Hi, new one for you. A supplier of feed and labelling axes to one of the big packaging-machine makers wants a NEMA 34 two-phase hybrid stepper motor from us, about 50,000 a year. They go through price talks every year and pass the result on, so I want factory cost under €40 at the start, with room to take out 3% a year. Nobody should be selecting or fitting parts by hand on the line.

It has to hold 8.5 N m at 6 A a phase, step 1.8 degrees, and index at up to 1,000 rpm under light load from their 48 V driver. The belt pulls 220 N across the shaft, 20 mm out from the mounting face, and there can be 60 N along it. It may stand at full current all shift, on a bracket that warms about 1 K per watt, in 40 °C air that is dry but dusty and slightly oily. Keep the winding within class B, so 80 K rise. People will tug the cable: 60 N.

The bracket has the standard face: 86 mm square, a 73 mm recess 2 mm deep, and M6 socket-head bolts on a 69.6 mm square, put in from the motor's side. Their pulleys are bored 12.7 mm for a 4 mm key and need 32 mm of shaft. Stay within 130 mm behind the face, 110 mm overall height with the cable outlet, and 4.5 kg. The cable leaves toward the mounting face, half a metre long, with four bare ends for screw terminals. We have our own toolroom, presses, machining, grinding and winding; outside we can call on foundries, forges, extruders, plastics and rubber moulders, sintering, sheet metal, plating, circuit boards and the usual catalogue houses.

**Design reasoning**

## What the brief loads, and where

- **Torque:** 8.5 N m at a 26 mm rotor radius is 327 N at the air gap.
- **Belt:** the bearing centres lie 10 and 107.5 mm behind the face. The front one carries 220 × 127.5 / 97.5 = 288 N, the rear one 68 N.
- **Heat:** full current at standstill. Everything the copper loses is taken to leave through the bracket.
- **Speed:** with 50 rotor teeth, 1,000 rpm is 833 Hz in the winding, so inductance matters as much as ampere-turns.

## Getting 8.5 N m inside 86 mm

| Choice | Taken | Dropped, and why |
|---|---|---|
| Body | The stator stack is the housing, between two caps | A 3 mm tube round it: with the same slots, the yoke at the flats falls from 4.1 to 1.1 mm |
| Magnets | Two, each between 16 mm cores | One between 32 mm cores: the same 1,490 mm² face must feed twice the tooth length |
| Their direction | Both the same way, with a 4 mm aluminium separator | Opposed: no separator, but one axial pulse cannot magnetise both in the closed motor |
| Rotor cores | Sheets from the middle of the stator's sheets | Sintered cores: a second tool and bought powder, while the stator's middles go to scrap |

The cost aim decides the last two. An unmagnetised rotor slides into its bore without a special fixture, and 128 of the 165 discs that each stator leaves become rotor.

The stator has eight poles of six teeth. Poles stand 45° apart, or 6.25 tooth pitches, so each phase change moves the rotor a quarter pitch: 1.8°. North and south cores are set half a pitch apart.

I estimate 9 N m from 64 mm of core. That puts the least length for 8.5 N m at about 60 mm, or 67 mm if the estimate is for cold magnets.

Each pole carries 24 turns. Twenty would give roughly 9 × 20/24 = 7.5 N m. Thirty would raise the estimated 7 mH a phase to 11 mH and choke the current at speed.

## Keeping a 0.1 mm air gap

Each cap has a 52.18 mm spigot that enters the stator's 52.2 mm honed bore. Spigot and bearing pocket are turned in one holding, so the bearings centre on the stator's own teeth. Radial play is 0.01 mm at the spigot, 0.01 at the pocket and about 0.006 in the bearing. The 20 mm shaft bends about 3 µm between its bearings: 6,600 N mm × 97.5² / (15.6 × E × I). That uses about 0.03 mm, or just under 0.06 with every fit at its loosest, before turning run-out. The stator overhangs the rotor by 3.25 mm at each end, which leaves room for the 2 mm spigots.

Four M4 × 110 screws clamp caps and stack. At 1.8 kN each, friction holds 4 × 1,800 × 0.14 × 0.043 m = 43 N m, five times the motor's torque. Their heads lie 0.7 mm below the flange face.

## Shaft and bearings

The shaft runs through both magnets, so it must not conduct flux. A 20 mm carbon-steel shaft could carry 314 mm² × 1.8 T = 0.57 mWb, over a third of what a magnet face gives at 1 T. Stainless 303 avoids that. Below the keyway a 10.2 mm circle is left; belt and torque together stress it to about 76 MPa, against a yield near 240. Fully reversed, with keyway notch factors of 2.1 in bending and 3 in torsion on the full 12.7 mm, it is about 114 MPa, against a fatigue limit near 240.

Two 6202 shielded bearings have static ratings near 3.7 kN. A wave washer behind the rear one presses (3.5 − 2) × 68 N/mm, about 100 N. Stack and turning tolerances of 0.35 mm take away 24 N. The remaining 76 N still exceeds the 60 N thrust, so nobody picks shims; one fixed 0.3 mm shim lies at the front.

## Getting the heat out of the slots

A coil has 0.136 Ω and four make a phase: 2 × 6² × 0.54 = 39 W cold, about 54 W hot. The bracket therefore rises 54 K. Polyester liners only 0.25 mm thick, tight winding and varnish should keep the copper about 22 K above the iron, 76 K in all if the iron is no warmer than the bracket. It will be warmer: even a solid steel stack, 2,800 mm² at 25 W/m K, would add 54 × 0.0825 / (3 × 25 × 0.0028) = 21 K on average, making 97 K, and coated sheets conduct less. Bracket and body, at 40 + 54 = 94 °C or more, burn at a touch, so the machine needs a guard over both that lets air through.

## From eight coils to one cable

Coil ends are wrapped on 16 pins in the rear insulator. A ring-shaped board links them in series and takes the four cores, instead of ten hand splices. The cores leave through a notch in the rear cap.

On top of the motor, cover and clamp have two pairs of jaws. Two M3 screws close them and squeeze the 6.5 mm sheath to 5.3 mm. A keel on the clamp passes a forward pull to the stator's end. A rubber grommet closes the opening.

## Materials and processes at 50,000 a year

| Piece | Material | Process, and what it asks |
|---|---|---|
| Front and rear cap | Aluminium A380 | Die-cast; 1° draft outside, 2.5° inside, 0.5 mm stock on turned faces |
| Stator and rotor sheets | M400-50A, 0.5 mm | One progressive die; half-sheared interlocks; tooth faces finished as stacks |
| Shaft | Stainless 303 | Turned, keyway milled, ground; 2 mm wheel run-outs |
| Separator | Aluminium 5052 | Blanked and pierced |
| Insulators, cover, clamp | PA6-GF30 | Injection moulded; one insulator mould serves both ends |
| Slot liners | PET film | Die-cut, folded hot |
| Coils | Enamelled copper, thicker than the 0.9 mm drawn | Needle-wound; 0.9 mm already needs the 2.8 mm slot mouth |
| Connection board | FR4 | Etched and routed |
| Grommet | HNBR, not the NBR of the model | Pressed in a mould |

Magnets, bearings, washer, shim, pins, screws, key, ties and cable are bought.

## Building and servicing it

1. Stack the stator, add liners, insulators and pins, wind, then solder on the board with its cable. Varnish, then hone the bore.
2. Press and glue the rotor onto the shaft, grind its teeth, press on the bearings.
3. Into the rear cap go washer, stator and rotor; shim, front cap and tie screws follow.
4. Magnetise. Fit clamp, grommet, cover, key and the tie that keeps the key for shipping.

The cover comes off with two screws, but the cores are soldered inside. A cut cable means a new motor.

## Against the brief

| Target | Verdict |
|---|---|
| 8.5 N m at 6 A | To be tested; the estimate of 9 leaves little margin, and none if it is for cold magnets: at the stack's average of 94 + 21 = 115 °C they give 10% less, so about 8.1, and the cores must first grow |
| 1.8° steps | Met by the tooth geometry |
| 1,000 rpm at 48 V | To be tested; at 833 Hz, 7 mH is 37 Ω, so torque is a fraction of the rating. Pull-out torque must be worked out, and the buyer asked for the light load in N m |
| 220 N across, 60 N along | Met: 114 of 240 MPa at the keyway, 288 N on a 3.7 kN bearing, at least 76 N preload |
| 80 K rise | Missed by estimate: 76 K leaves out the drop along the stator to the bracket, and with it the rise is at least 97 K. The coils need thicker wire, its size to be settled by a heat run; that costs copper and perhaps a wider slot mouth, whose torque longer cores must win back within the 12 mm of length still free. Unmounted, the driver must cut standstill current |
| 60 N on the cable | To be tested with a pull on a hot motor; if the sheath slips, the jaws must bite deeper |
| Face, pulley and bolts | Met: 73 mm pilot 1.6 high, 12.7 × 32 mm shaft, just under 0.5 mm round a 10 mm bolt head |
| 130 mm, 110 mm, 4.5 kg | Met: 118 mm, 99 mm, 3.8 kg |
| Cable | Met: leaves forward, about 500 mm, four bare ends. Open: the stator's rear end can reach 40 + 54 + 1.5 × 21 = 126 °C, so the grommet needs HNBR and the cable a sheath and core insulation rated for it |
| Dust and oil | To be tested; bearings are shielded, but the 17 mm shaft hole has no seal and the cover's front foot stands 0.2 mm clear of the stator; a sealed front bearing and a gasket there aren't in the model yet |
| No selecting or hand fitting | Met if the drawings keep run-out within the 0.04 mm of air gap that the loosest fits leave |
| €40, less 3% a year | Not costed; served by the shared sheet, single insulator mould, board and late magnetising. Pieces, labour and tools must be priced before release |

Without current only a small detent torque holds the shaft. A vertical axis needs its own brake.

The model that follows still has 0.9 mm wire and no guard. I won't release it until a motor with thicker wire has passed its heat run and held 8.5 N m, and the guard is settled with the machine's builder.

design.py (build123d, millimetres) builds the pieces and their assembly, and ends with product, the parts list, where each made piece names the folder of its shop programs. Its other words: bodies: what moves as one, the first standing still; joins: how the copies of a body hold; joints: a tree, each at 0 in the pose drawn; flexible: thin and springy; cables: drawn only; order: each copy with the way it comes from, and how far; show: about six seconds of the product at work; stands: false if it is held, hung or bolted down; mounted: what a wall, door or bench holds; in_place: wound, tied or threaded where it sits; yearly: how many are made in a year; spec: the ratings, loads, sizes and flows of such a product; drives: what moves each axis; tools: tool points with their payload. Part 1 of 2:

FILE: design.py
"""Two-phase hybrid stepper motor, NEMA 34, 8.5 N m, 6 A, 1.8 degrees a step.

Round pieces are built about their own z, with y up; in the motor z lies along x, from the mounting face to the rear.
"""
from math import asin, atan2, cos, degrees, hypot, radians, sin, tan

from build123d import *


# Frame
FRAME = 86  # NEMA 34
BODY_L = 118
HEIGHT = 99
AXIS_H = FRAME / 2
FRONT_L = 19
SHEET = 0.5
STATOR_SHEETS = 165  # nominal: the die gauges the strip and adds or drops sheets, so the stack's height holds within 0.25
STACK_L = STATOR_SHEETS * SHEET
REAR_AT = FRONT_L + STACK_L
REAR_L = BODY_L - REAR_AT
STATOR_W = 85.6
CHANNEL_W = 13.5  # corner channels that clear the mounting bolts
CHANNEL_R = 5.5
LOBE_R = 3.5
SEAM_AT, SEAM_R, SEAM_DEPTH = 16.5, 0.8, 0.3  # two fine grooves along each flat

# Flange, NEMA 34: pilot 73, holes on a square of 69.6
FLANGE_T, FLANGE_R = 9.5, 5.5
BOLT_PITCH, BOLT_HOLE, BOLT_CHAMFER = 69.6, 6.5, 0.4
PILOT_D, PILOT_H = 73, 1.6
PANEL_OUTER_D, PANEL_INNER_D, PANEL_DEPTH, PANEL_R, PANEL_DRAFT = 64, 26, 1, 1.2, 25
RIB_W = 2.5
BLEND_R = 0.5  # on the cast edges of panels, ribs and screw pockets
SHAFT_HOLE = 17

# Tie screws, M4 x 110: at 1.8 kN each, friction between stator and caps holds five times the motor's torque
TIE_AT = (25, 38.5)
TIE_D, TIE_PITCH, TIE_L = 4, 0.7, 110
TIE_HEAD_D, TIE_HEAD_H, TIE_THREAD_L = 7, 2.6, 20
TIE_HOLE = 4.5
TIE_POCKET_W, TIE_POCKET_DEPTH, TIE_POCKET_DRAFT = 8.6, 3.3, 6

# Inside of both caps
OUTER_DRAFT, INNER_DRAFT = 1, 2.5
CAST_R, EDGE_R = 1, 0.8
STOCK = 0.5  # on faces that are machined
HOLLOW_D = 80.5
FRONT_WALL, REAR_WALL = 3.5, 3
SLEEVE_D, SLEEVE_BORE, SLEEVE_H = 53, 48, 2
SPIGOT_D, SPIGOT_RELIEF = 52.18, 0.5  # g6 in the stator's bore, which is honed to H6
HUB_D = 39.6
LEAD_IN = 0.5
POCKET_D = 35.02  # H7 for a 6202 bearing
RELIEF_D, RELIEF_DEPTH = 29, 1
LOBE_CORE_D, LOBE_CORE_DEPTH = 4, 12
NOTCH_W = 12

# Shielded bearings 6202 with C3 clearance, their wave washer, and a shim under the front one
BEARING_BORE, BEARING_D, BEARING_W, INNER_RING_D = 15, 35, 11, 21.4
SHIELD_GAP, RING_CHAMFER = 0.3, 0.3
BALL_PITCH_D, BALL_D, BALL_PLAY = 25, 6, 0.02
FRONT_BEARING_AT, REAR_BEARING_AT = 4.5, 102
WASHER_D, WASHER_BORE = 34.5, 28
SHIM_T = 0.3
WAVE_T, WAVES, WAVE_SQUEEZE = 0.5, 3, 0.2
WAVE_GAP = BODY_L - REAR_WALL - REAR_BEARING_AT - BEARING_W

# Magnetic circuit: with 6 A in both phases it holds about 9 N m, and has about 7 mH a phase
ROTOR_D, AIR_GAP = 52, 0.1
BORE_D = ROTOR_D + 2 * AIR_GAP
TEETH, TOOTH_SHARE = 50, 0.4
TOOTH_PITCH = 360 / TEETH
ROTOR_TOOTH_H, STATOR_TOOTH_H = 1.5, 1.25
ROTOR_FLANK = 10  # the teeth widen toward their roots, which would saturate first
POLES, POLE_TEETH, POLE_W = 8, 6, 10
POLE_PITCH = 360 / POLES
SHOE_ANGLE = (POLE_TEETH - 1 + TOOTH_SHARE) * TOOTH_PITCH / 2
SHOE_R, YOKE_R, SLOT_CORNER_R = 28.8, 38.7, 0.5
LOCK_D, LOCK_H, LOCK_GRIP = 2, 0.25, 0.02  # half-sheared interlocks
STATOR_LOCK_R, ROTOR_LOCK_R, ROTOR_LOCKS = 42, 19, 5
LUG_NOTCH_W, LUG_NOTCH_DEPTH, LUG_NOTCH_R = 3.2, 1.1, 0.3  # behind each slot, for the lugs of the end insulators
CORE_SHEETS, CORES = 32, 4
CORE_L = CORE_SHEETS * SHEET
CORE_BORE = 20
MAGNET_D, MAGNET_T = 48, 4
SEPARATOR_D, SEPARATOR_T = 49, 4
DISC_BORE = CORE_BORE + 0.2
ROTOR_L = CORES * CORE_L + 2 * MAGNET_T + SEPARATOR_T
ROTOR_AT = FRONT_L + (STACK_L - ROTOR_L) / 2

# Shaft and key
SHAFT_D, SHAFT_OUT, SHAFT_CHAMFER = 12.7, 32, 0.5
SHAFT_ANGLE = -9
JOURNAL_D, JOURNAL_AT = 15.005, 2  # k5: of a C3 bearing's mean 18 microns of clearance 11 are left cold and 6 warm
COLLAR_D, SHOULDER_D = 23, 21  # a 6202 takes a shoulder of 19.2 to 21.4
SEAT_D = CORE_BORE + 0.03  # tight in the rotor cores; its end is the rear bearing's shoulder
SHAFT_END_GAP = 1  # 0.65 on the shortest stack; under a blow the shaft meets the rear cap before the wave washer is flat
SHAFT_END = BODY_L - REAR_WALL - SHAFT_END_GAP
UNDERCUT_W, UNDERCUT_DEPTH = 2, 0.25  # wheel run-outs
CENTRE_D, CENTRE_DEPTH, CENTRE_MOUTH = 2, 4, 3
KEY_W, KEY_L, KEY_CHAMFER = 4, 25, 0.25  # GB/T 1096 type C, one end round
KEYWAY_W, KEYWAY_DEPTH = 3.97, 2.5  # 4 P9
TIE_BAND_AT, TIE_BAND_W, TIE_BAND_T = -19.5, 2.2, 0.8
TIE_LOCK, TIE_LOCK_AT, TIE_LOCK_ANGLE, TIE_LOCK_FACING = (5, 3.8, 4), 8.4, 68, 58

# Slot liners: class B polyester film on yoke, pole flanks and the backs of the shoes, standing out of both ends of the stack
LINER_T, LINER_OUT, LINER_FOLD_R, LINER_PLAY, LINER_END_PLAY = 0.25, 2, 0.4, 0.02, 0.3
LINER_L = STACK_L + 2 * LINER_OUT
COVERED = LINER_PLAY + LINER_T

# End insulators: a rebate laps the end of each liner, and the saddles are flush with the liners' faces
REBATE_H, REBATE_PLAY = LINER_OUT + LINER_END_PLAY, 0.1
RING_R, RING_T, RING_H, RING_DRAFT = 38, 1.7, 9, 4
GUARD_R, GUARD_T, GUARD_H, GUARD_TOP_GAP = 29.3, 1.6, 8.5, 10
SADDLE_R, SADDLE_WALL = 1, 1.3
SADDLE_H = REBATE_H + SADDLE_R
LUG_W, LUG_L, LUG_CHAMFER = LUG_NOTCH_W - 2 * REBATE_PLAY, 2.5, 0.5
BOSS_H, BOSS_R, BOSS_WINDOW = 5.8, 1.6, 12
MOULD_DRAFT = 1

# Terminal pins: one for each coil end, pressed into the rear insulator and soldered in the board
PIN_D, PIN_L, PIN_CHAMFER = 1.2, 8.5, 0.3
PIN_SEAT_D, PIN_SEAT_DEPTH, PIN_LEAD_IN = 1.12, 2.7, 0.2
PIN_AT, PIN_ASIDE = 36.5, 3.5  # radius, and degrees from the middle of the slot

WIRE_D, ENAMEL, WIRE_PITCH, WIRE_PLAY = 0.9, 0.02, 0.95, 0.03
LAYER_TURNS = (7, 6, 6, 5)
LEAD_IN_AT = 36.8
WRAP_TURNS, WRAP_PITCH = 2, 1  # round each terminal pin
WRAP_R, WRAP_H = (PIN_D + WIRE_D) / 2 + WIRE_PLAY, BOSS_H + WIRE_D / 2 + 2 * WIRE_PLAY

# Connection board
BOARD_D, BOARD_BORE, BOARD_T = 77.5, 56, 1.6
TAB_W, TAB_NECK, TAB_TOP, TAB_R = 10.4, 7.5, 44.2, 0.5  # the cable's cores are tied to its neck
RELIEF_TIE_AT = 41.6
LEAD_AT, LEAD_ANGLES = 33.2, {"A+": 127, "A-": 37, "B+": 143, "B-": 53}
SOLDER_HOLE, PIN_HOLE = 1.3, 1.5
BOARD_AT = REAR_AT + RING_H

# Cable cover, grommet and cable
COVER_AT, COVER_L, COVER_W = 97, 20, 33
COVER_H = HEIGHT - FRAME
COVER_TOP_W, COVER_TOP_FROM, COVER_TOP_TO = 13, 1.2, 13.5
COVER_SKIRT, COVER_BACK_H, COVER_EDGE_R = 1.8, 6.5, 0.5
COVER_WALL, COVER_FRONT_T, COVER_BOSS_T = 1.5, 2.5, 1.3
COVER_SCREW_AT, COVER_SCREW_PITCH = 107, 22
COVER_SCREW_D, COVER_SCREW_L, COVER_SCREW_HOLE = 3, 8, 3.4
COVER_HEAD_D, COVER_HEAD_H, COVER_HEAD_CHAMFER, SOCKET_AF, SOCKET_DEPTH = 5.5, 3, 0.3, 2.5, 1.65  # ISO 4762
SCREW_SEAT_H, SCREW_SEAT_W = 3.5, 6.4
CABLE_D, CABLE_H, CORE_D, CORE_LAY, CONDUCTOR_D = 6.5, 6, 1.8, 1.15, 1
CORE_X = BOARD_AT + BOARD_T + CORE_D / 2
CORE_BEND_R, CORE_FAN, CORE_INNER_LANE, CORE_PASSES_AT = 5.5, 0.3, 30.6, 35  # the cores' way behind the board
GROMMET_W, GROMMET_RIM, GROMMET_RIM_T = 10, 1, 1
GROMMET_SQUEEZE = 0.5  # across it, and half as much again from above: 15% of the rubber
STATOR_DROP = (FRAME - STATOR_W) / 2
GROMMET_AT = COVER_AT + COVER_FRONT_T + STATOR_DROP

# Cord grip: the cover's screws draw two jaws of the cover down on two of the cable clamp, and squeeze the sheath from 6.5 to 5.3
JAWS_AT, JAW_T, JAW_W = (3.8, 7), 1.2, 11  # from the cover's front foot
JAW_BITE, JAW_GAP = 0.6, 0.6
SHEATH_PAST = 2.5  # the sheath swells to its full size again behind the last jaw
CLAMP_W, CLAMP_L, CLAMP_T, CLAMP_R = 28.4, 9.6, 1.8, 1
CLAMP_BRIDGE = 5  # what is left of its length over the notch
KEEL_W, KEEL_T, KEEL_H, KEEL_PLAY = 12.6, 1.5, 2.4, 0.1

BASE = (Align.CENTER, Align.CENTER, Align.MIN)
QUARTERS = (0, 90, 180, 270)


def turned(point, angle):
    """A point of the plane, turned about the origin."""
    x, y = point
    a = radians(angle)
    return x * cos(a) - y * sin(a), x * sin(a) + y * cos(a)


def polar(radius, angle):
    return turned((radius, 0), angle)


def lean(height, angle):
    return height * tan(radians(angle))


TIE_HOLES = [turned(TIE_AT[::-1], a) for a in QUARTERS]
SPARE_HOLES = [turned(TIE_AT, a) for a in QUARTERS]
BOLT_HOLES = [turned((BOLT_PITCH / 2, BOLT_PITCH / 2), a) for a in QUARTERS]
POLE_ANGLES = [k * POLE_PITCH for k in range(POLES)]
SLOT_ANGLES = [a + POLE_PITCH / 2 for a in POLE_ANGLES]
STATOR_LOCKS = [polar(STATOR_LOCK_R, a) for a in SLOT_ANGLES]
ROTOR_LOCK_PLACES = [polar(ROTOR_LOCK_R, 90 + k * 360 / ROTOR_LOCKS) for k in range(ROTOR_LOCKS)]
COIL_PINS = [polar(PIN_AT, 90 + side * (POLE_PITCH / 2 - PIN_ASIDE)) for side in (-1, 1)]  # start and finish of the coil on the y axis
PINS = [turned(pin, a) for a in POLE_ANGLES for pin in COIL_PINS]
LEAD_HOLES = {lead: polar(LEAD_AT, a) for lead, a in LEAD_ANGLES.items()}
COVER_SCREW_SIDES = (-COVER_SCREW_PITCH / 2, COVER_SCREW_PITCH / 2)


def bent_line(corners, radii):
    """Straights from corner to corner, with an arc of its own radius at each inner corner."""
    corners = [Vector(c) for c in corners]
    with BuildLine() as line:
        start = corners[0]
        for before, corner, after, radius in zip(corners, corners[1:], corners[2:], radii):
            come, go = (corner - before).normalized(), (after - corner).normalized()
            half = radians(come.get_angle(go)) / 2
            first, last = corner - come * radius * tan(half), corner + go * radius * tan(half)
            Line(start, first)
            ThreePointArc(first, corner + (go - come).normalized() * radius * (1 / cos(half) - 1), last)
            start = last
        Line(start, corners[-1])
    return line.wire()


def body_outline(grow=0.0):
    """The square of stator and caps, with its four corner channels."""
    half = STATOR_W / 2 + grow
    wall = half - CHANNEL_W
    with BuildSketch() as outline:
        Rectangle(2 * half, 2 * wall)
        Rectangle(2 * wall, 2 * half)
        fillet([v for v in outline.vertices() if max(abs(v.X), abs(v.Y)) < half - 1], CHANNEL_R - grow)
        fillet([v for v in outline.vertices() if abs(abs(v.X) + abs(v.Y) - half - wall) < 0.01], LOBE_R + grow)
    return outline.sketch


def revolved(points, rounds=(), radius=CAST_R):
    """A ring about z through the points (r, z), rounded at those listed by their number."""
    with BuildPart() as ring:
        with BuildSketch(Plane.XZ) as section:
            Polygon(*points, align=None)
            if rounds:
                fillet([section.vertices().sort_by_distance(points[k])[0] for k in rounds], radius)
        revolve(axis=Axis.Z)
    return ring.part


# ---------------------------------------------------------------- caps

def cap_sleeve(depth):
    """The centring sleeve as cast; the cap's face is at z = 0 and its floor at -depth."""
    top = SLEEVE_H + STOCK
    return revolved([(SLEEVE_BORE / 2 - lean(depth + top, INNER_DRAFT), -depth), (SLEEVE_D / 2 + lean(depth + top, INNER_DRAFT), -depth),
                     (SLEEVE_D / 2, top), (SLEEVE_BORE / 2, top)])


def cap_rooms(depth, hub_top, pocket_floor):
    """What the die's core leaves open: the hollow for the coil ends, the groove round the hub, and the bearing pocket."""
    top = SLEEVE_H + STOCK
    taper = lean(depth + top, INNER_DRAFT)
    hollow = revolved([(SLEEVE_D / 2, top), (SLEEVE_D / 2 + taper, -depth), (HOLLOW_D / 2 - lean(depth, INNER_DRAFT), -depth),
                       (HOLLOW_D / 2 + lean(top, INNER_DRAFT), top)], (1, 2))
    mouth, floor = POCKET_D / 2 - STOCK / 2, pocket_floor + STOCK
    middle = revolved([(0, top), (SLEEVE_BORE / 2, top), (SLEEVE_BORE / 2 - taper, -depth), (HUB_D / 2 + lean(hub_top + depth, INNER_DRAFT), -depth),
                       (HUB_D / 2, hub_top), (mouth, hub_top), (mouth - lean(hub_top - floor, INNER_DRAFT), floor), (0, floor)], (2, 3, 6))
    return [hollow, middle]


def cap_cuts(hub_top, pocket_floor):
    """What the lathe takes off in one holding: the face, the spigot and the bearing pocket."""
    top, spigot, pocket, clear = SLEEVE_H + 2 * STOCK, SPIGOT_D / 2, POCKET_D / 2, (SLEEVE_D + HOLLOW_D) / 4
    face = revolved([(FRAME, 0), (FRAME, top), (HUB_D / 2, top), (HUB_D / 2, SLEEVE_H), (spigot - LEAD_IN, SLEEVE_H), (spigot, SLEEVE_H - LEAD_IN),
                     (spigot, -SPIGOT_RELIEF), (clear, -SPIGOT_RELIEF), (clear, 0)])
    seat = revolved([(0, pocket_floor), (pocket, pocket_floor), (pocket, hub_top - LEAD_IN), (pocket + 2 * LEAD_IN, hub_top + LEAD_IN), (0, hub_top + LEAD_IN)])
    return [face, seat]


def lobe_cores(places, depth):
    """Blind cored holes that lighten the lobes."""
    with BuildPart() as pins:
        with BuildSketch(Plane.XY.offset(STOCK)):
            with Locations(*places):
                Circle(LOBE_CORE_D / 2)
        extrude(amount=-depth - STOCK, taper=INNER_DRAFT)
    return pins.part


FRONT_DEPTH = FRONT_L - FRONT_WALL
FRONT_HUB_TOP = FRONT_BEARING_AT + BEARING_W + LEAD_IN - FRONT_L
FRONT_POCKET_FLOOR = FRONT_BEARING_AT - SHIM_T - FRONT_L
REAR_DEPTH = REAR_L - REAR_WALL
REAR_HUB_TOP = REAR_AT - REAR_BEARING_AT + LEAD_IN


def tie_pockets():
    """Pockets for the heads of the tie screws, open to the flange's edge."""
    width = TIE_POCKET_W + 2 * lean(TIE_POCKET_DEPTH + STOCK, TIE_POCKET_DRAFT)
    with BuildPart() as pockets:
        with BuildSketch(Plane.XY.offset(-FRONT_L - STOCK)):
            with Locations(*[Location(place, angle) * Pos(width / 2, 0) for place, angle in zip(TIE_HOLES, QUARTERS)]):
                SlotCenterToCenter(width, width)
        extrude(amount=TIE_POCKET_DEPTH + STOCK, taper=TIE_POCKET_DRAFT)
        fillet(pockets.edges().group_by(Axis.Z)[-1], BLEND_R)
    return pockets.part


def front_cap_casting():
    """The front cap as it leaves the die, which parts at the flange's face."""
    face = -FRONT_L
    parting = face - STOCK
    grow = lean(STOCK, OUTER_DRAFT)
    with BuildPart() as cap:
        # flange and body
        with BuildSketch(Plane.XY.offset(parting)):
            RectangleRounded(FRAME + 2 * grow, FRAME + 2 * grow, FLANGE_R)
        extrude(amount=FLANGE_T + STOCK, taper=OUTER_DRAFT)
        fillet(cap.edges().group_by(Axis.Z)[-1], EDGE_R)
        with BuildSketch(Plane.XY.offset(parting)):
            add(body_outline(STATOR_DROP + grow))
        extrude(amount=FRONT_L + 2 * STOCK, taper=OUTER_DRAFT)
        # pilot, with four sunk panels between diagonal ribs
        with BuildSketch(Plane.XY.offset(parting)):
            Circle(PILOT_D / 2 + STOCK)
        extrude(amount=STOCK - PILOT_H, taper=PANEL_DRAFT / 5)
        with BuildSketch(Plane.XY.offset(face - PILOT_H)) as panels:
            Circle(PANEL_OUTER_D / 2)
            Circle(PANEL_INNER_D / 2, mode=Mode.SUBTRACT)
            for angle in (45, -45):
                Rectangle(FRAME, RIB_W, rotation=angle, mode=Mode.SUBTRACT)
            fillet(panels.vertices(), PANEL_R)
        extrude(amount=PANEL_DEPTH, taper=PANEL_DRAFT, mode=Mode.SUBTRACT)
        fillet([e for e in cap.edges() if abs((e @ 0).Z - (e @ 1).Z) < 0.01 and hypot((e @ 0).X, (e @ 0).Y) < PANEL_OUTER_D / 2 + 1], BLEND_R)
        add(tie_pockets(), mode=Mode.SUBTRACT)
        # inside
        add(cap_sleeve(FRONT_DEPTH))
        add(cap_rooms(FRONT_DEPTH, FRONT_HUB_TOP, FRONT_POCKET_FLOOR), mode=Mode.SUBTRACT)
        add(lobe_cores(SPARE_HOLES + TIE_HOLES, LOBE_CORE_DEPTH), mode=Mode.SUBTRACT)
        # cored holes for shaft and mounting bolts
        with BuildSketch(Plane.XY.offset(FRONT_POCKET_FLOOR + STOCK)):
            Circle(SHAFT_HOLE / 2 - STOCK / 2)
        extrude(amount=-FLANGE_T, taper=INNER_DRAFT, mode=Mode.SUBTRACT)
        with BuildSketch(Plane.XY.offset(face + FLANGE_T)):
            with Locations(*BOLT_HOLES):
                Circle(BOLT_HOLE / 2 - STOCK / 2)
        extrude(amount=-FLANGE_T - STOCK, taper=INNER_DRAFT, mode=Mode.SUBTRACT)
    return cap.part


def make_front_cap():
    """Origin on the face that meets the stator; the flange's face lies at z = -FRONT_L."""
    face, pilot = -FRONT_L, PILOT_D / 2
    nose = face - PILOT_H
    with BuildPart() as cap:
        add(front_cap_casting())
        add(cap_cuts(FRONT_HUB_TOP, FRONT_POCKET_FLOOR), mode=Mode.SUBTRACT)
        # flange face and pilot, turned
        skim = [(FRAME, face), (pilot, face), (pilot, nose + BOLT_CHAMFER), (pilot - 2 * BOLT_CHAMFER, nose - BOLT_CHAMFER), (FRAME, nose - BOLT_CHAMFER)]
        add(revolved(skim), mode=Mode.SUBTRACT)
        # relief for the inner ring
        with Locations((0, 0, FRONT_POCKET_FLOOR - RELIEF_DEPTH)):
            Cylinder(RELIEF_D / 2, RELIEF_DEPTH, align=BASE, mode=Mode.SUBTRACT)
        Hole(SHAFT_HOLE / 2)
        with Locations(*TIE_HOLES):
            Hole(TIE_HOLE / 2)
        with Locations(*[Pos(x, y, face) * Rot(180, 0, 0) for x, y in BOLT_HOLES]):
            CounterSinkHole(BOLT_HOLE / 2, BOLT_HOLE / 2 + BOLT_CHAMFER, counter_sink_angle=90)
    return cap.part


COVER_SCREW_Z = REAR_AT - COVER_SCREW_AT


def tap_cores(start, length):
    """Cored leads for the tapped holes of the tie screws."""
    with BuildPart() as pins:
        with BuildSketch(Plane.XY.offset(start)):
            with Locations(*SPARE_HOLES):
                Circle((TIE_D - TIE_PITCH - STOCK) / 2)
        extrude(amount=length, taper=OUTER_DRAFT)
    return pins.part


def rear_cap_rooms():
    """All that the die's core leaves open, with the notch for the leads"""
    with BuildPart() as notch:
        with BuildSketch(Plane.XY.offset(STOCK)):
            with Locations((0, HOLLOW_D / 2)):
                Rectangle(NOTCH_W + 2 * lean(REAR_DEPTH, INNER_DRAFT), NOTCH_W)
        extrude(amount=-REAR_DEPTH - STOCK, taper=INNER_DRAFT)
    return [*cap_rooms(REAR_DEPTH, REAR_HUB_TOP, -REAR_DEPTH), notch.part, lobe_cores(TIE_HOLES, LOBE_CORE_DEPTH), tap_cores(STOCK, 1 - REAR_L / 2)]


def rear_cap_casting():
    """The rear cap as it leaves the die, which parts at the face that meets the stator."""
    with BuildPart() as cap:
        with BuildSketch(Plane.XY.offset(STOCK)):
            add(body_outline(lean(STOCK, OUTER_DRAFT)))
        extrude(amount=-REAR_L - STOCK, taper=OUTER_DRAFT)
        fillet(cap.edges().group_by(Axis.Z)[0], EDGE_R)
        # pad for the cable cover
        with BuildSketch(Plane.XY.offset(STOCK)):
            Rectangle(COVER_W, FRAME / 2 + STOCK, align=(Align.CENTER, Align.MIN))
        extrude(amount=REAR_AT - COVER_AT - COVER_L - STOCK, taper=OUTER_DRAFT)
        # inside
        add(cap_sleeve(REAR_DEPTH))
        add([*rear_cap_rooms(), tap_cores(-REAR_L, REAR_L / 2 - 1)], mode=Mode.SUBTRACT)
    return cap.part


def make_rear_cap():
    """Origin on the face that meets the stator; the rear face lies at z = -REAR_L."""
    with BuildPart() as cap:
        add(rear_cap_casting())
        add(cap_cuts(REAR_HUB_TOP, -REAR_DEPTH), mode=Mode.SUBTRACT)
        # seat of the cover, milled, and its two M3 holes
        with Locations((0, FRAME / 2, 0)):
            Box(FRAME, 2 * STOCK, FRAME, align=(Align.CENTER, Align.MIN, Align.CENTER), mode=Mode.SUBTRACT)
        with BuildSketch(Plane.XZ.offset(-FRAME / 2)):
            with Locations(*[(x, COVER_SCREW_Z) for x in COVER_SCREW_SIDES]):
                Circle(COVER_SCREW_D / 2)
        extrude(amount=COVER_SCREW_L, mode=Mode.SUBTRACT)
        # M4 for the tie screws
        with Locations(*SPARE_HOLES):
            Hole(TIE_D / 2)
    return cap.part


# ---------------------------------------------------------------- laminations

def groove_width(diameter):
    return diameter * sin(radians(TOOTH_PITCH * (1 - TOOTH_SHARE) / 2))


def slot_shape(inset=0.0):
    """One winding slot about the y axis, between two poles, without its opening."""
    with BuildSketch() as slot:
        Circle(YOKE_R - inset)
        Circle(SHOE_R + inset, mode=Mode.SUBTRACT)
        apex = (POLE_W / 2 + inset) / sin(radians(POLE_PITCH / 2))
        with Locations((0, apex)):
            Polygon((0, 0), polar(FRAME, 90 - POLE_PITCH / 2), polar(FRAME, 90 + POLE_PITCH / 2), align=None, mode=Mode.INTERSECT)
        if inset < SLOT_CORNER_R:
            fillet(slot.vertices(), SLOT_CORNER_R - inset)
    return slot.sketch


SLOT_OPENING = BORE_D * sin(radians(POLE_PITCH / 2 - SHOE_ANGLE))


def slot_window():
    """What is punched for one slot: the slot, its opening to the bore, and the notch for the insulators' lugs."""
    with BuildSketch() as window:
        add(slot_shape())
        with Locations((0, SHOE_R)):
            Rectangle(SLOT_OPENING, 2 * (SHOE_R - ROTOR_D / 2 + SHEET))
        with Locations((0, YOKE_R)):
            RectangleRounded(LUG_NOTCH_W, 2 * LUG_NOTCH_DEPTH, LUG_NOTCH_R)
    return window.sketch


def toothed_bore(bore=BORE_D):
    """The stator's bore, with five grooves between the six teeth of each pole."""
    width = groove_width(BORE_D)
    grooves = [pole + (k - (POLE_TEETH - 2) / 2) * TOOTH_PITCH for pole in POLE_ANGLES for k in range(POLE_TEETH - 1)]
    with BuildSketch() as window:
        Circle(bore / 2)
        with Locations(*[Rot(0, 0, a) * Pos(BORE_D / 2 + STATOR_TOOTH_H - width, 0) for a in grooves]):
            Rectangle(2 * width, width)
    return window.sketch


def stator_outline():
    with BuildSketch() as outline:
        add(body_outline())
        with Locations(*[turned((x, STATOR_W / 2 + SEAM_R - SEAM_DEPTH), a) for a in QUARTERS for x in (-SEAM_AT, SEAM_AT)]):
            Circle(SEAM_R, mode=Mode.SUBTRACT)
    return outline.sketch


def rotor_outline(diameter=ROTOR_D):
    """Fifty teeth, one of them on the y axis."""
    with BuildSketch() as outline:
        Circle(diameter / 2)
        half, flare = groove_width(ROTOR_D) / 2, lean(ROTOR_TOOTH_H, ROTOR_FLANK)
        with PolarLocations(ROTOR_D / 2, TEETH, 90 + TOOTH_PITCH / 2):
            Polygon((-ROTOR_TOOTH_H, half - flare), (-ROTOR_TOOTH_H, flare - half), (ROTOR_TOOTH_H, -half - flare), (ROTOR_TOOTH_H, half + flare),
                    align=None, mode=Mode.SUBTRACT)
    return outline.sketch


def lamination(blank, locks, last):
    """A sheet whose half-sheared pegs grip in the next one; the last of a stack is pierced there instead."""
    with BuildPart() as sheet:
        extrude(blank, SHEET)
        with Locations(*locks):
            Cylinder(LOCK_D / 2, SHEET if last else LOCK_H, align=BASE, mode=Mode.SUBTRACT)
        if not last:
            with Locations(*[(x, y, SHEET) for x, y in locks]):
                Cylinder((LOCK_D + LOCK_GRIP) / 2, LOCK_H, align=BASE)
    return sheet.part


def stator_blank():
    with BuildSketch() as blank:
        add(stator_outline())
        add(toothed_bore(), mode=Mode.SUBTRACT)
        with PolarLocations(0, POLES, POLE_PITCH / 2):
            add(slot_window(), mode=Mode.SUBTRACT)
        with Locations(*TIE_HOLES, *SPARE_HOLES):
            Circle(TIE_HOLE / 2, mode=Mode.SUBTRACT)
    return blank.sketch


def rotor_blank():
    with BuildSketch() as blank:
        add(rotor_outline())
        Circle(CORE_BORE / 2, mode=Mode.SUBTRACT)
    return blank.sketch


def make_stator_lamination():
    return lamination(stator_blank(), STATOR_LOCKS, last=False)


def make_stator_end_lamination():
    return lamination(stator_blank(), STATOR_LOCKS, last=True)


def make_rotor_lamination():
    return lamination(rotor_blank(), ROTOR_LOCK_PLACES, last=False)


def make_rotor_end_lamination():
    return lamination(rotor_blank(), ROTOR_LOCK_PLACES, last=True)


# ---------------------------------------------------------------- rotor

def plain_ring(outer, bore, height):
    with BuildPart() as ring:
        Cylinder(outer / 2, height, align=BASE)
        Hole(bore / 2)
    return ring.part


def make_magnet():
    return plain_ring(MAGNET_D, DISC_BORE, MAGNET_T)


def make_separator():
    return plain_ring(SEPARATOR_D, DISC_BORE, SEPARATOR_T)


COLLAR_AT = FRONT_BEARING_AT + BEARING_W
UNDERCUTS = [(JOURNAL_D, COLLAR_AT - UNDERCUT_W), (SEAT_D, ROTOR_AT), (JOURNAL_D, REAR_BEARING_AT)]


def shaft_profile(stock=0.0):
    """Points (r, z) from the tip to the rear end; stock is left for grinding on the three fitting diameters."""
    out, journal, seat, collar, c = SHAFT_D / 2, JOURNAL_D / 2, SEAT_D / 2, COLLAR_D / 2, SHAFT_CHAMFER
    ease = 0.3  # lead-in of a press fit, over 1 mm
    cone, shoulder = 1 + stock / ease, SHOULDER_D / 2
    return [(out - c, -SHAFT_OUT), (out + stock, c + stock - SHAFT_OUT), (out + stock, JOURNAL_AT - 1 + stock), (journal - ease, JOURNAL_AT),
            (journal + stock, JOURNAL_AT + cone), (journal + stock, COLLAR_AT), (shoulder, COLLAR_AT), (collar, COLLAR_AT + collar - shoulder),
            (collar, ROTOR_AT - c), (collar - c, ROTOR_AT), (seat + stock, ROTOR_AT), (seat + stock, REAR_BEARING_AT - cone), (seat - ease, REAR_BEARING_AT),
            (journal + stock, REAR_BEARING_AT), (journal + stock, SHAFT_END - c - stock), (journal - c, SHAFT_END)]


def key_outline(width):
    """Seen from above, x across the shaft and y along it: square at the tip, round behind."""
    with BuildSketch() as outline:
        Rectangle(width, KEY_L - width / 2, align=(Align.CENTER, Align.MIN))
        with Locations((0, KEY_L - width / 2)):
            Circle(width / 2)
    return outline.sketch


KEYWAY = Plane(origin=(0, SHAFT_D / 2 - KEYWAY_DEPTH, -SHAFT_OUT), x_dir=(-1, 0, 0), z_dir=(0, 1, 0))


def make_shaft():
    """z = 0 lies in the flange's face."""
    with BuildPart() as shaft:
        add(revolved([(0, -SHAFT_OUT), *shaft_profile(), (0, SHAFT_END)]))
        for diameter, start in UNDERCUTS:
            with Locations((0, 0, start)):
                add(plain_ring(diameter + 0.1, diameter - 2 * UNDERCUT_DEPTH, UNDERCUT_W), mode=Mode.SUBTRACT)
        # centre holes
        sink, point = (CENTRE_MOUTH - CENTRE_D) / 2 / tan(radians(30)), lean(CENTRE_D / 2, 31)
        for end, way in ((-SHAFT_OUT, 1), (SHAFT_END, -1)):
            hole = [(0, 0), (CENTRE_MOUTH / 2, 0), (CENTRE_D / 2, sink), (CENTRE_D / 2, CENTRE_DEPTH - point), (0, CENTRE_DEPTH)]
            add(revolved([(r, end + way * z) for r, z in hole]), mode=Mode.SUBTRACT)
        with BuildSketch(KEYWAY):
            add(key_outline(KEYWAY_W))
        extrude(amount=KEY_W, mode=Mode.SUBTRACT)
    return shaft.part


def make_key():
    with BuildPart() as key:
        with BuildSketch():
            add(key_outline(KEY_W))
        extrude(amount=KEY_W)
        chamfer(key.edges().filter_by(Plane.XY).filter_by(lambda e: e.center().Y > 1), KEY_CHAMFER)
    return key.part


def tie_lock():
    """The head of a cable tie, standing on y = 0."""
    with BuildPart() as lock:
        Box(*TIE_LOCK, align=(Align.CENTER, Align.MIN, Align.CENTER))
        fillet(lock.edges(), TIE_BAND_T)
    return lock.part


def make_shipping_tie():
    """A nylon band drawn tight round shaft and key, with its lock beside the key."""
    shaft, top = SHAFT_D / 2, SHAFT_D / 2 - KEYWAY_DEPTH + KEY_W
    corner = (KEY_W / 2, top)
    touch = degrees(atan2(top, KEY_W / 2)) - degrees(atan2((hypot(*corner) ** 2 - shaft ** 2) ** 0.5, shaft))
    foot = polar(shaft, touch)
    with BuildPart() as tie:
        with BuildSketch() as band:
            with BuildLine():
                Polyline(foot, corner, (-corner[0], top), (-foot[0], foot[1]))
                ThreePointArc((-foot[0], foot[1]), (0, -shaft), foot)
            held = make_face()
            offset(amount=TIE_BAND_T)
            add(held, mode=Mode.SUBTRACT)
        extrude(amount=TIE_BAND_W)
        with Locations(Pos(*polar(TIE_LOCK_AT, TIE_LOCK_ANGLE), TIE_BAND_W / 2) * Rot(0, 0, TIE_LOCK_FACING - 90)):
            add(tie_lock())
    return tie.part


def make_inner_ring():
    with BuildPart() as ring:
        add(plain_ring(INNER_RING_D, BEARING_BORE, BEARING_W))
        with Locations((0, 0, BEARING_W / 2)):
            Torus(BALL_PITCH_D / 2, BALL_D / 2 + BALL_PLAY, mode=Mode.SUBTRACT)
    return ring.part


def make_outer_ring():
    with BuildPart() as ring:
        add(plain_ring(BEARING_D, INNER_RING_D + 2 * SHIELD_GAP, BEARING_W))
        chamfer(ring.edges().filter_by(GeomType.CIRCLE).sort_by(SortBy.RADIUS)[-2:], RING_CHAMFER)
        with Locations((0, 0, BEARING_W / 2)):
            Torus(BALL_PITCH_D / 2, BALL_D / 2)
    return ring.part


def make_shim():
    return plain_ring(WASHER_D, WASHER_BORE, SHIM_T)


def make_wave_washer():
    """Three waves, 3.5 high when free and 2 as fitted: 100 N at 68 N/mm, and 76 N on the longest stack, against a rated thrust of 60 N."""
    swing = (WAVE_GAP + WAVE_SQUEEZE - WAVE_T) / 2
    angles = range(0, 360, 15)
    with BuildPart() as washer:
        with BuildLine(mode=Mode.PRIVATE):
            rims = [Spline([(*polar(d / 2, a), swing * (1 + cos(radians(WAVES * a)))) for a in angles], periodic=True) for d in (WASHER_BORE, WASHER_D)]
        add(Solid.extrude(Face.make_surface_from_curves(*[rim.edge() for rim in rims]), (0, 0, WAVE_T)))
    return washer.part


# ---------------------------------------------------------------- winding

def radial_prism(start, end, *half):
    """A prism along y from start to end, the same on both sides of x = 0, from the points (x, z) of its right half."""
    with BuildPart() as prism:
        with BuildSketch(Plane.XZ.offset(-start)):
            Polygon(*half, *[(-x, z) for x, z in half[::-1]], align=None)
        extrude(amount=end - start, dir=(0, 1, 0))
    return prism.part


def make_end_insulator():
    """z = 0 lies on the end of the stator; the mould parts at the top of the rebates."""
    rim, inner, draft = RING_R + RING_T, GUARD_R - GUARD_T, lean(RING_H - REBATE_H, MOULD_DRAFT)
    with BuildPart() as insulator:
        # foot, with a rebate for the end of each liner
        with BuildSketch():
            Circle(rim)
            Circle(inner, mode=Mode.SUBTRACT)
            with PolarLocations(0, POLES, POLE_PITCH / 2):
                add(slot_shape(-REBATE_PLAY), mode=Mode.SUBTRACT)
        extrude(amount=REBATE_H)
        # outer ring, and the guards that keep the coils off the rotor
        add(revolved([(RING_R, REBATE_H), (rim, REBATE_H), (rim - lean(RING_H - REBATE_H, RING_DRAFT), RING_H), (RING_R + draft, RING_H)]))
        add(revolved([(inner, REBATE_H), (GUARD_R, REBATE_H), (GUARD_R - draft, GUARD_H), (inner + draft, GUARD_H)]))
        # at each slot a way for the winding needle, and a window in which it wraps the pins
        way = SLOT_OPENING / 2 + REBATE_PLAY
        gaps = [radial_prism(BORE_D / 2, GUARD_R + 1, (way, 0), (way, REBATE_H), (way + draft, BOSS_H), (GUARD_TOP_GAP / 2, GUARD_H)),
                radial_prism(PIN_AT, rim + 1, (BOSS_WINDOW / 2, BOSS_H), (BOSS_WINDOW / 2 + draft, RING_H))]
        with PolarLocations(0, POLES, POLE_PITCH / 2):
            add(gaps, mode=Mode.SUBTRACT)
        # on each pole a saddle for the coil, cored from below
        with BuildPart(mode=Mode.PRIVATE) as saddle:
            with BuildSketch(Plane.XZ.offset(GUARD_T / 2 - GUARD_R)):
                with Locations((0, REBATE_H)):
                    SlotOverall(POLE_W + 2 * COVERED, 2 * SADDLE_R)
            extrude(amount=GUARD_R - GUARD_T / 2 - RING_R - RING_T / 4)
            split(bisect_by=Plane.XY.offset(REBATE_H))
        with PolarLocations(0, POLES):
            add(saddle.part)
        with BuildSketch():
            with PolarLocations((SHOE_R + YOKE_R) / 2, POLES):
                RectangleRounded(YOKE_R - SHOE_R - SADDLE_WALL, POLE_W - 2 * SADDLE_WALL, SADDLE_R)
        extrude(amount=SADDLE_H - SADDLE_WALL, taper=MOULD_DRAFT, mode=Mode.SUBTRACT)
        # over each slot a boss for two terminal pins
        pin_x, pin_y = polar(PIN_AT, 90 - PIN_ASIDE)
        with BuildPart(mode=Mode.PRIVATE) as boss:
            with BuildSketch(Plane.XY.offset(REBATE_H)) as plan:
                with Locations((0, pin_y - BOSS_R)):
                    Rectangle(2 * (pin_x + BOSS_R), RING_R + RING_T / 4 - pin_y + BOSS_R, align=(Align.CENTER, Align.MIN))
                fillet(plan.vertices().group_by(Axis.Y)[0], BOSS_R)
            extrude(amount=BOSS_H - REBATE_H, taper=MOULD_DRAFT)
        # and behind it a lug, which enters the notch of the stack
        with BuildPart(mode=Mode.PRIVATE) as lug:
            add(revolved([(YOKE_R + REBATE_PLAY, -LUG_L), (rim, -LUG_L), (rim, 0), (YOKE_R + REBATE_PLAY, 0)]))
            add(radial_prism(PIN_AT, rim + 1, (LUG_W / 2 - LUG_CHAMFER, -LUG_L), (LUG_W / 2, LUG_CHAMFER - LUG_L), (LUG_W / 2, 0)), mode=Mode.INTERSECT)
        with PolarLocations(0, POLES, POLE_PITCH / 2):
            add([boss.part, lug.part])
        with Locations(*[(x, y, BOSS_H) for x, y in PINS]):
            add(revolved([(0, 0), (PIN_SEAT_D / 2 + PIN_LEAD_IN, 0), (PIN_SEAT_D / 2, -PIN_LEAD_IN), (PIN_SEAT_D / 2, -PIN_SEAT_DEPTH), (0, -PIN_SEAT_DEPTH)]), mode=Mode.SUBTRACT)
    return insulator.part


def make_terminal_pin():
    with BuildPart() as pin:
        Cylinder(PIN_D / 2, PIN_L, align=BASE)
        chamfer(pin.edges().filter_by(GeomType.CIRCLE), PIN_CHAMFER)
    return pin.part


def liner_corners():
    """The middle line of a slot liner about the y axis: its corners, and the radius at each."""
    gap = LINER_PLAY + LINER_T / 2
    side, shoe, yoke = POLE_W / 2 + gap, SHOE_R + gap, YOKE_R - gap
    lip, back = 15, 9  # degrees from the pole's middle, where the lip touches the shoe and the back leaves the yoke
    tip = POLE_PITCH / 2 - degrees(asin(SLOT_OPENING / 2 / SHOE_R))
    folds = [(-side, (radius - side * sin(radians(a))) / cos(radians(a))) for radius, a in ((shoe, lip), (yoke, back))]
    half = [turned(point, -POLE_PITCH / 2) for point in (polar(shoe / cos(radians(tip - lip)), 90 + tip), *folds)]
    apex = (0, yoke / cos(radians(POLE_PITCH / 2 - back)))
    return half + [apex] + [(-x, y) for x, y in half[::-1]], [LINER_FOLD_R, LINER_FOLD_R, yoke, LINER_FOLD_R, LINER_FOLD_R]


def make_slot_liner():
    path = bent_line(*liner_corners())
    with BuildPart() as liner:
        with BuildSketch(Plane(origin=path @ 0, x_dir=(0, 0, 1), z_dir=path % 0)):
            Rectangle(LINER_L, LINER_T, align=(Align.MIN, Align.CENTER))
        sweep(path=path)
    return liner.part


FIRST_BEND_R = SADDLE_R + WIRE_D / 2 + WIRE_PLAY
COIL_SIDE = POLE_W / 2 + COVERED + WIRE_PLAY + WIRE_D / 2
# The wire's first point, at the top of its wrap; the way it heads, and the way it bends
COIL_START = (COIL_PINS[0][0], COIL_PINS[0][1] + WRAP_R, STACK_L + WRAP_H + WRAP_TURNS * WRAP_PITCH)
COIL_HEADING, COIL_TOWARD = (-1, 0, 0), (0, -1, 0)


def coil_bends():
    """The wire from pin to pin round the pole on the y axis, as square bends.

    For each: the straight before it, how far its plane is turned about the wire, its radius, and how far it advances square to that plane.
    The start lies alone against the outer ring. A layer's last bend lies flat and climbs to the next layer.
    """
    along, across, rise = STACK_L + 2 * REBATE_H, POLE_W + 2 * (COVERED - SADDLE_R), WRAP_H - FIRST_BEND_R - REBATE_H
    turns = []
    for layer, count in enumerate(LAYER_TURNS):
        radius, step = FIRST_BEND_R + layer * WIRE_PITCH, (-1) ** (layer + 1) * WIRE_PITCH / 4
        turns += [(along, 0, radius, step), (across, 0, radius, step)] * (2 * count - 2)
        turns += [(straight, 0, radius, step * 4 / 3) for straight in (along, across, along)] + [(across + WIRE_PITCH, 0, radius, 0)]
    turns = turns[:-2]
    finish_at = LEAD_IN_AT + sum(step for *_, step in turns)
    start_run = COIL_START[0] - COIL_SIDE - FIRST_BEND_R
    finish_run = start_run - (len(LAYER_TURNS) - 1) * WIRE_PITCH
    down, up = ([(0, 0, WRAP_R, way * WRAP_PITCH / 4)] * (4 * WRAP_TURNS) for way in (-1, 1))
    return [*down, (start_run, -90, FIRST_BEND_R, COIL_START[1] - LEAD_IN_AT), (along + rise, 180, *turns[0][2:]), *turns[1:],
            (along + rise, 180, FIRST_BEND_R, finish_at - COIL_START[1]), (finish_run, 90, *up[0][2:]), *up[1:]]


def coil_path():
    at, heading, toward = Vector(COIL_START), Vector(COIL_HEADING), Vector(COIL_TOWARD)
    quarter = 4 / 3 * tan(radians(90 / 4))  # handles of a quarter circle
    with BuildLine() as path:
        for straight, turn, radius, step in coil_bends():
            start, toward = at + heading * straight, toward.rotate(Axis((0, 0, 0), heading), turn)
            if straight:
                Line(at, start)
            at = start + (heading + toward) * radius + heading.cross(toward) * step
            Bezier(start, start + heading * quarter * radius, at - toward * quarter * radius, at)
            heading, toward = toward, -heading
    return path.wire()


def make_coil():
    """z = 0 lies in the stator's front face."""
    with BuildPart() as coil:
        with BuildSketch(Plane(origin=COIL_START, x_dir=COIL_TOWARD, z_dir=COIL_HEADING)):
            Circle(WIRE_D / 2 + ENAMEL)
        sweep(path=coil_path())
    return coil.part


def board_outline():
    with BuildSketch() as outline:
        Circle(BOARD_D / 2)
        Rectangle(TAB_W, TAB_TOP, align=(Align.CENTER, Align.MIN))
        fillet([v for v in outline.vertices() if BOARD_BORE / 2 < v.Y < BOARD_D / 2], TAB_R)
        with Locations(*[(side * (TAB_NECK + TAB_W) / 2, RELIEF_TIE_AT) for side in (-1, 1)]):
            RectangleRounded(TAB_W, TIE_BAND_W + 2 * TAB_R, TAB_R, mode=Mode.SUBTRACT)
        Circle(BOARD_BORE / 2, mode=Mode.SUBTRACT)
    return outline.sketch


def make_connection_board():
    with BuildPart() as board:
        extrude(board_outline(), BOARD_T)
        with Locations(*LEAD_HOLES.values()):
            Hole(SOLDER_HOLE / 2)
        with Locations(*PINS):
            Hole(PIN_HOLE / 2)
    return board.part


# ---------------------------------------------------------------- cable outlet

def cover_block(inset=0.0):
    """The cover's outer shape, or the room inside its wall; x runs to the rear from its front foot, z is up."""
    half, draft = COVER_W / 2, lean(COVER_BACK_H, 2 * MOULD_DRAFT)
    with BuildPart() as block:
        with BuildSketch(Plane.YZ):
            shoulder = [(half + lean(COVER_H, 2 * MOULD_DRAFT), -COVER_H), (half - lean(COVER_SKIRT, 2 * MOULD_DRAFT), COVER_SKIRT), (COVER_TOP_W / 2, COVER_H)]
            Polygon(*shoulder, *[(-y, z) for y, z in shoulder[::-1]], align=None)
            if inset:
                offset(amount=-inset, kind=Kind.INTERSECTION)
        extrude(amount=COVER_L)
        with BuildSketch(Plane.XZ):
            Polygon((-COVER_TOP_FROM, -COVER_H), (COVER_L + lean(COVER_H, 2 * MOULD_DRAFT), -COVER_H), (COVER_L - draft, COVER_BACK_H),
                    (COVER_TOP_TO, COVER_H), (COVER_TOP_FROM, COVER_H), align=None)
            if inset:
                offset(amount=-inset, kind=Kind.INTERSECTION)
        extrude(amount=COVER_W, both=True, mode=Mode.INTERSECT)
        split(bisect_by=Plane.XY)
    return block.part


def arch(width, centre, foot=0.0):
    """An opening with a round top about the height centre, whose sides spread a little toward its foot."""
    half, slope = width / 2, 2 * MOULD_DRAFT
    spring = (half * cos(radians(slope)), centre + half * sin(radians(slope)))
    sole = spring[0] + lean(spring[1] - foot, slope)
    with BuildSketch() as shape:
        with BuildLine():
            Polyline((-spring[0], spring[1]), (-sole, foot), (sole, foot), spring)
            ThreePointArc(spring, (0, centre + half), (-spring[0], spring[1]))
        make_face()
    return shape.sketch


COVER_SCREW_X = COVER_SCREW_AT - COVER_AT


def seat_slots(width, height):
    """Outlines of the two screw seats, open toward the sides."""
    with BuildSketch(Plane.XY.offset(height)) as slots:
        with Locations(*[(COVER_SCREW_X, 2 * y) for y in COVER_SCREW_SIDES]):
            SlotCenterToCenter(COVER_SCREW_PITCH, width, rotation=90)
    return slots.sketch


def jaws(width, root, way):
    """Two ribs across the cable that rise from the height root (way 1) or hang from it (way -1), hollowed to bite into the sheath"""
    tip = CABLE_H - way * JAW_GAP / 2
    with BuildPart() as ribs:
        with BuildSketch(Plane.XY.offset(tip)):
            with Locations(*[(x + JAW_T / 2, 0) for x in JAWS_AT]):
                Rectangle(JAW_T, width)
        extrude(amount=root - tip, taper=-MOULD_DRAFT / 2)
        with BuildSketch(Plane.YZ):
            with Locations((0, CABLE_H + way * JAW_BITE)):
                Circle(CABLE_D / 2)
        extrude(amount=COVER_L, mode=Mode.SUBTRACT)
    return ribs.part


def cover_room():
    """The hollow under the cover, round its jaws and the bosses of its screws, which stand on the cable clamp"""
    with BuildPart() as room:
        add(cover_block(COVER_WALL))
        split(bisect_by=Plane(origin=(COVER_FRONT_T, 0, 0), z_dir=(1, 0, -lean(1, MOULD_DRAFT))))
        extrude(seat_slots(SCREW_SEAT_W + 2 * COVER_BOSS_T, CLAMP_T), COVER_H, taper=-MOULD_DRAFT, mode=Mode.SUBTRACT)
        add(jaws(COVER_W, COVER_H, -1), mode=Mode.SUBTRACT)
    return room.part


def cover_opening():
    """The way through the front wall, which the grommet fills."""
    with BuildPart() as opening:
        with BuildSketch(Plane.YZ):
            add(arch(GROMMET_W - GROMMET_SQUEEZE, CABLE_H - GROMMET_SQUEEZE))
        extrude(amount=COVER_FRONT_T + GROMMET_RIM)
    return opening.part

def make_cable_cover():
    with BuildPart() as cover:
        add(cover_block())
        fillet([e for e in cover.edges() if e.center().Z > 0.01], COVER_EDGE_R)
        add([cover_room(), cover_opening()], mode=Mode.SUBTRACT)
        extrude(seat_slots(SCREW_SEAT_W, SCREW_SEAT_H), COVER_H, taper=-MOULD_DRAFT, mode=Mode.SUBTRACT)
        with Locations(*[(COVER_SCREW_X, y) for y in COVER_SCREW_SIDES]):
            Hole(COVER_SCREW_HOLE / 2)
    return cover.part


def make_cable_clamp():
    """The lower half of the cord grip, in the cover's coordinates: it bridges the notch of the rear cap, and both screws pass through it"""
    front = GROMMET_AT + GROMMET_RIM_T - COVER_AT
    with BuildPart() as clamp:
        with BuildSketch() as plan:
            with Locations((front, 0)):
                Rectangle(CLAMP_L, CLAMP_W, align=(Align.MIN, Align.CENTER))
            with Locations((front + CLAMP_BRIDGE, 0)):
                Rectangle(CLAMP_L, NOTCH_W, align=(Align.MIN, Align.CENTER), mode=Mode.SUBTRACT)
            fillet(plan.vertices(), CLAMP_R)
        extrude(amount=CLAMP_T)
        add(jaws(JAW_W, CLAMP_T, 1))
        # a keel stiffens the bridge, centres it in the notch, and takes the cable's pull to the end of the stator
        with BuildSketch():
            with Locations((REAR_AT - COVER_AT + KEEL_PLAY, 0)):
                Rectangle(KEEL_T, KEEL_W, align=(Align.MIN, Align.CENTER))
        extrude(amount=-KEEL_H, taper=3 * MOULD_DRAFT)
        with Locations(*[(COVER_SCREW_X, y) for y in COVER_SCREW_SIDES]):
            Hole(COVER_SCREW_HOLE / 2)
    return clamp.part


def make_grommet():
    """z runs along the cable, and z = 0 is the face of the rim that bears inside the cover's front wall."""
    with BuildPart() as grommet:
        with BuildSketch():
            add(arch(GROMMET_W, CABLE_H, -STATOR_DROP))
        extrude(amount=COVER_TOP_FROM - COVER_FRONT_T - STATOR_DROP)
        with BuildSketch():
            add(arch(GROMMET_W + 2 * GROMMET_RIM, CABLE_H - GROMMET_RIM, -STATOR_DROP))
        extrude(amount=GROMMET_RIM_T)
        with Locations((0, CABLE_H)):
            Hole(CABLE_D / 2)
    return grommet.part


def make_relief_tie():
    """Drawn tight round the board's neck and the four cores behind it; the board's front face is y = 0, and the lock lies before it"""
    with BuildPart() as tie:
        with BuildSketch() as band:
            Rectangle(TAB_NECK, BOARD_T + CORE_D, align=(Align.CENTER, Align.MAX))
            held = fillet(band.vertices().group_by(Axis.Y)[0], CORE_D / 2)
            offset(amount=TIE_BAND_T)
            add(held, mode=Mode.SUBTRACT)
        extrude(amount=TIE_BAND_W / 2, both=True)
        with Locations((0, TIE_BAND_T / 4)):
            add(tie_lock())
    return tie.part


# ---------------------------------------------------------------- screws

def pan_screw(diameter, length, head_d, head_h):
    """Cross-recess pan head; the shank points to -z."""
    with BuildPart() as screw:
        with BuildSketch(Plane.XZ):
            with BuildLine():
                tip = 0.12 * diameter
                Polyline((0, head_h), (0, -length), (diameter / 2 - tip, -length), (diameter / 2, tip - length),
                         (diameter / 2, 0), (head_d / 2, 0), (head_d / 2, head_h / 2))
                RadiusArc((head_d / 2, head_h / 2), (0.36 * head_d, 0.88 * head_h), -head_h / 2)
                RadiusArc((0.36 * head_d, 0.88 * head_h), (0, head_h), -1.6 * head_d)
            make_face()
        revolve(axis=Axis.Z)
        for plane in (Plane.XZ, Plane.YZ):
            with BuildSketch(plane):
                Polygon((-0.1 * head_d, head_h / 4), (0.1 * head_d, head_h / 4), (0.3 * head_d, head_h + 0.1), (-0.3 * head_d, head_h + 0.1), align=None)
            extrude(amount=0.11 * diameter, both=True, mode=Mode.SUBTRACT)
    return screw.part


def make_tie_screw():
    return pan_screw(TIE_D, TIE_L, TIE_HEAD_D, TIE_HEAD_H)


def make_cover_screw():
    """Socket cap screw; the shank points to -z."""
    shank, head, tip = COVER_SCREW_D / 2, COVER_HEAD_D / 2, 0.12 * COVER_SCREW_D
    with BuildPart() as screw:
        add(revolved([(0, -COVER_SCREW_L), (shank - tip, -COVER_SCREW_L), (shank, tip - COVER_SCREW_L), (shank, 0), (head, 0),
                      (head, COVER_HEAD_H - COVER_HEAD_CHAMFER), (head - COVER_HEAD_CHAMFER, COVER_HEAD_H), (0, COVER_HEAD_H)]))
        with BuildSketch(Plane.XY.offset(COVER_HEAD_H)):
            RegularPolygon(SOCKET_AF / 2, 6, major_radius=False)
        extrude(amount=-SOCKET_DEPTH, mode=Mode.SUBTRACT)
    return screw.part


# ---------------------------------------------------------------- assembly

def station(x, angle=0.0, flipped=False):
    """On the motor's axis at x, z to the rear (flipped: to the front), turned about the axis by angle."""
    return Location(Plane(origin=(x, 0, AXIS_H), x_dir=(0, 1, 0), z_dir=(1, 0, 0))) * Rot(0, 0, angle) * Rot(0, 180 * flipped, 0)


# Core, magnet, core, separator, core, magnet, core. Both magnets face one way, and are magnetised in the closed motor.
# The pressing fixture takes each core by its teeth, and sets the south cores half a pitch from the north cores.
MAGNET_PLACES = [ROTOR_AT + CORE_L, ROTOR_AT + ROTOR_L - CORE_L - MAGNET_T]
SEPARATOR_AT = ROTOR_AT + (ROTOR_L - SEPARATOR_T) / 2
CORE_PLACES = [(x, SHAFT_ANGLE + k % 2 * TOOTH_PITCH / 2) for k, x in
               enumerate((ROTOR_AT, MAGNET_PLACES[0] + MAGNET_T, SEPARATOR_AT + SEPARATOR_T, MAGNET_PLACES[1] + MAGNET_T))]

if __name__ == "__main__":
    stator_sheet, rotor_sheet, rotor_end = make_stator_lamination(), make_rotor_lamination(), make_rotor_end_lamination()
    insulator, liner, pin, coil, magnet = make_end_insulator(), make_slot_liner(), make_terminal_pin(), make_coil(), make_magnet()
    inner_ring, outer_ring, tie_screw, cover_screw = make_inner_ring(), make_outer_ring(), make_tie_screw(), make_cover_screw()
    assembly = Compound(children=[
        station(FRONT_L) * make_front_cap(),  # Front cap-1
        station(REAR_AT, flipped=True) * make_rear_cap(),  # Rear cap-1
        *[station(FRONT_L + k * SHEET) * stator_sheet for k in range(STATOR_SHEETS - 1)],  # Stator lamination
        station(REAR_AT - SHEET) * make_stator_end_lamination(),  # Stator end lamination-1
        station(FRONT_L, flipped=True) * insulator,  # End insulator-1
        station(REAR_AT) * insulator,  # End insulator-2
        *[station(FRONT_L - LINER_OUT, a) * liner for a in SLOT_ANGLES],  # Slot liner
        *[station(REAR_AT + BOSS_H - PIN_SEAT_DEPTH) * Pos(x, y) * pin for x, y in PINS],  # Terminal pin
        *[station(FRONT_L, a) * coil for a in POLE_ANGLES],  # Coil
        station(BOARD_AT) * make_connection_board(),  # Connection board-1
        station(0, SHAFT_ANGLE) * make_shaft(),  # Shaft-1
        *[station(x + k * SHEET, a) * rotor_sheet for x, a in CORE_PLACES for k in range(CORE_SHEETS - 1)],  # Rotor lamination
        *[station(x + CORE_L - SHEET, a) * rotor_end for x, a in CORE_PLACES],  # Rotor end lamination
        *[station(x) * magnet for x in MAGNET_PLACES],  # Magnet
        station(SEPARATOR_AT) * make_separator(),  # Separator-1
        *[station(x) * inner_ring for x in (FRONT_BEARING_AT, REAR_BEARING_AT)],  # Bearing inner ring
        *[station(x) * outer_ring for x in (FRONT_BEARING_AT, REAR_BEARING_AT)],  # Bearing outer ring
        station(FRONT_BEARING_AT - SHIM_T) * make_shim(),  # Shim-1
        station(REAR_BEARING_AT + BEARING_W - WAVE_SQUEEZE / 2) * make_wave_washer(),  # Wave washer-1
        *[station(TIE_POCKET_DEPTH) * Pos(x, y) * Rot(180, 0, 0) * tie_screw for x, y in TIE_HOLES],  # Tie screw
        Pos(0, 0, FRAME - AXIS_H) * station(GROMMET_AT) * make_grommet(),  # Grommet-1
        Pos(BOARD_AT, 0, AXIS_H + RELIEF_TIE_AT) * Rot(0, 0, 90) * make_relief_tie(),  # Relief tie-1
        Pos(COVER_AT, 0, FRAME) * make_cable_clamp(),  # Cable clamp-1
        Pos(COVER_AT, 0, FRAME) * make_cable_cover(),  # Cable cover-1
        *[Pos(COVER_SCREW_AT, y, FRAME + SCREW_SEAT_H) * cover_screw for y in COVER_SCREW_SIDES],  # Cover screw
        station(0, SHAFT_ANGLE) * Location(KEYWAY) * make_key(),  # Key-1
        station(TIE_BAND_AT, SHAFT_ANGLE) * make_shipping_tie(),  # Shipping tie-1
    ])


def copies(piece, count):
    return [f"{piece}-{k + 1}" for k in range(count)]


def one_by_one(names, way, travel):
    return [{"put": [name], "from": way, "travel": travel} for name in names]


def pairs(names, kind):
    return [[a, b, kind] for a, b in zip(names, names[1:])]


FRONT, REAR, TOP, DOWN = [-1, 0, 0], [1, 0, 0], [0, 0, 1], [0, 0, -1]
STATOR_STACK = copies("Stator lamination", STATOR_SHEETS - 1) + ["Stator end lamination-1"]
ROTOR_SHEETS = copies("Rotor lamination", CORES * (CORE_SHEETS - 1))
CORE_STACKS = [ROTOR_SHEETS[k * (CORE_SHEETS - 1):(k + 1) * (CORE_SHEETS - 1)] + [f"Rotor end lamination-{k + 1}"] for k in range(CORES)]
DISCS = ["Magnet-1", "Separator-1", "Magnet-2"]
ROTOR_STACK = [name for core, disc in zip(CORE_STACKS, DISCS + [None]) for name in core + [disc] if name]
SEATED_SHEETS = [name for core in CORE_STACKS for name in core][round(UNDERCUT_W / SHEET):]  # the first lie over the run-out
ROTOR_PACKS = [name for k, disc in enumerate(DISCS + [None]) for name in (f"@core {k + 1}", disc) if name]
COILS, LINERS, TERMINALS = copies("Coil", POLES), copies("Slot liner", POLES), copies("Terminal pin", len(PINS))
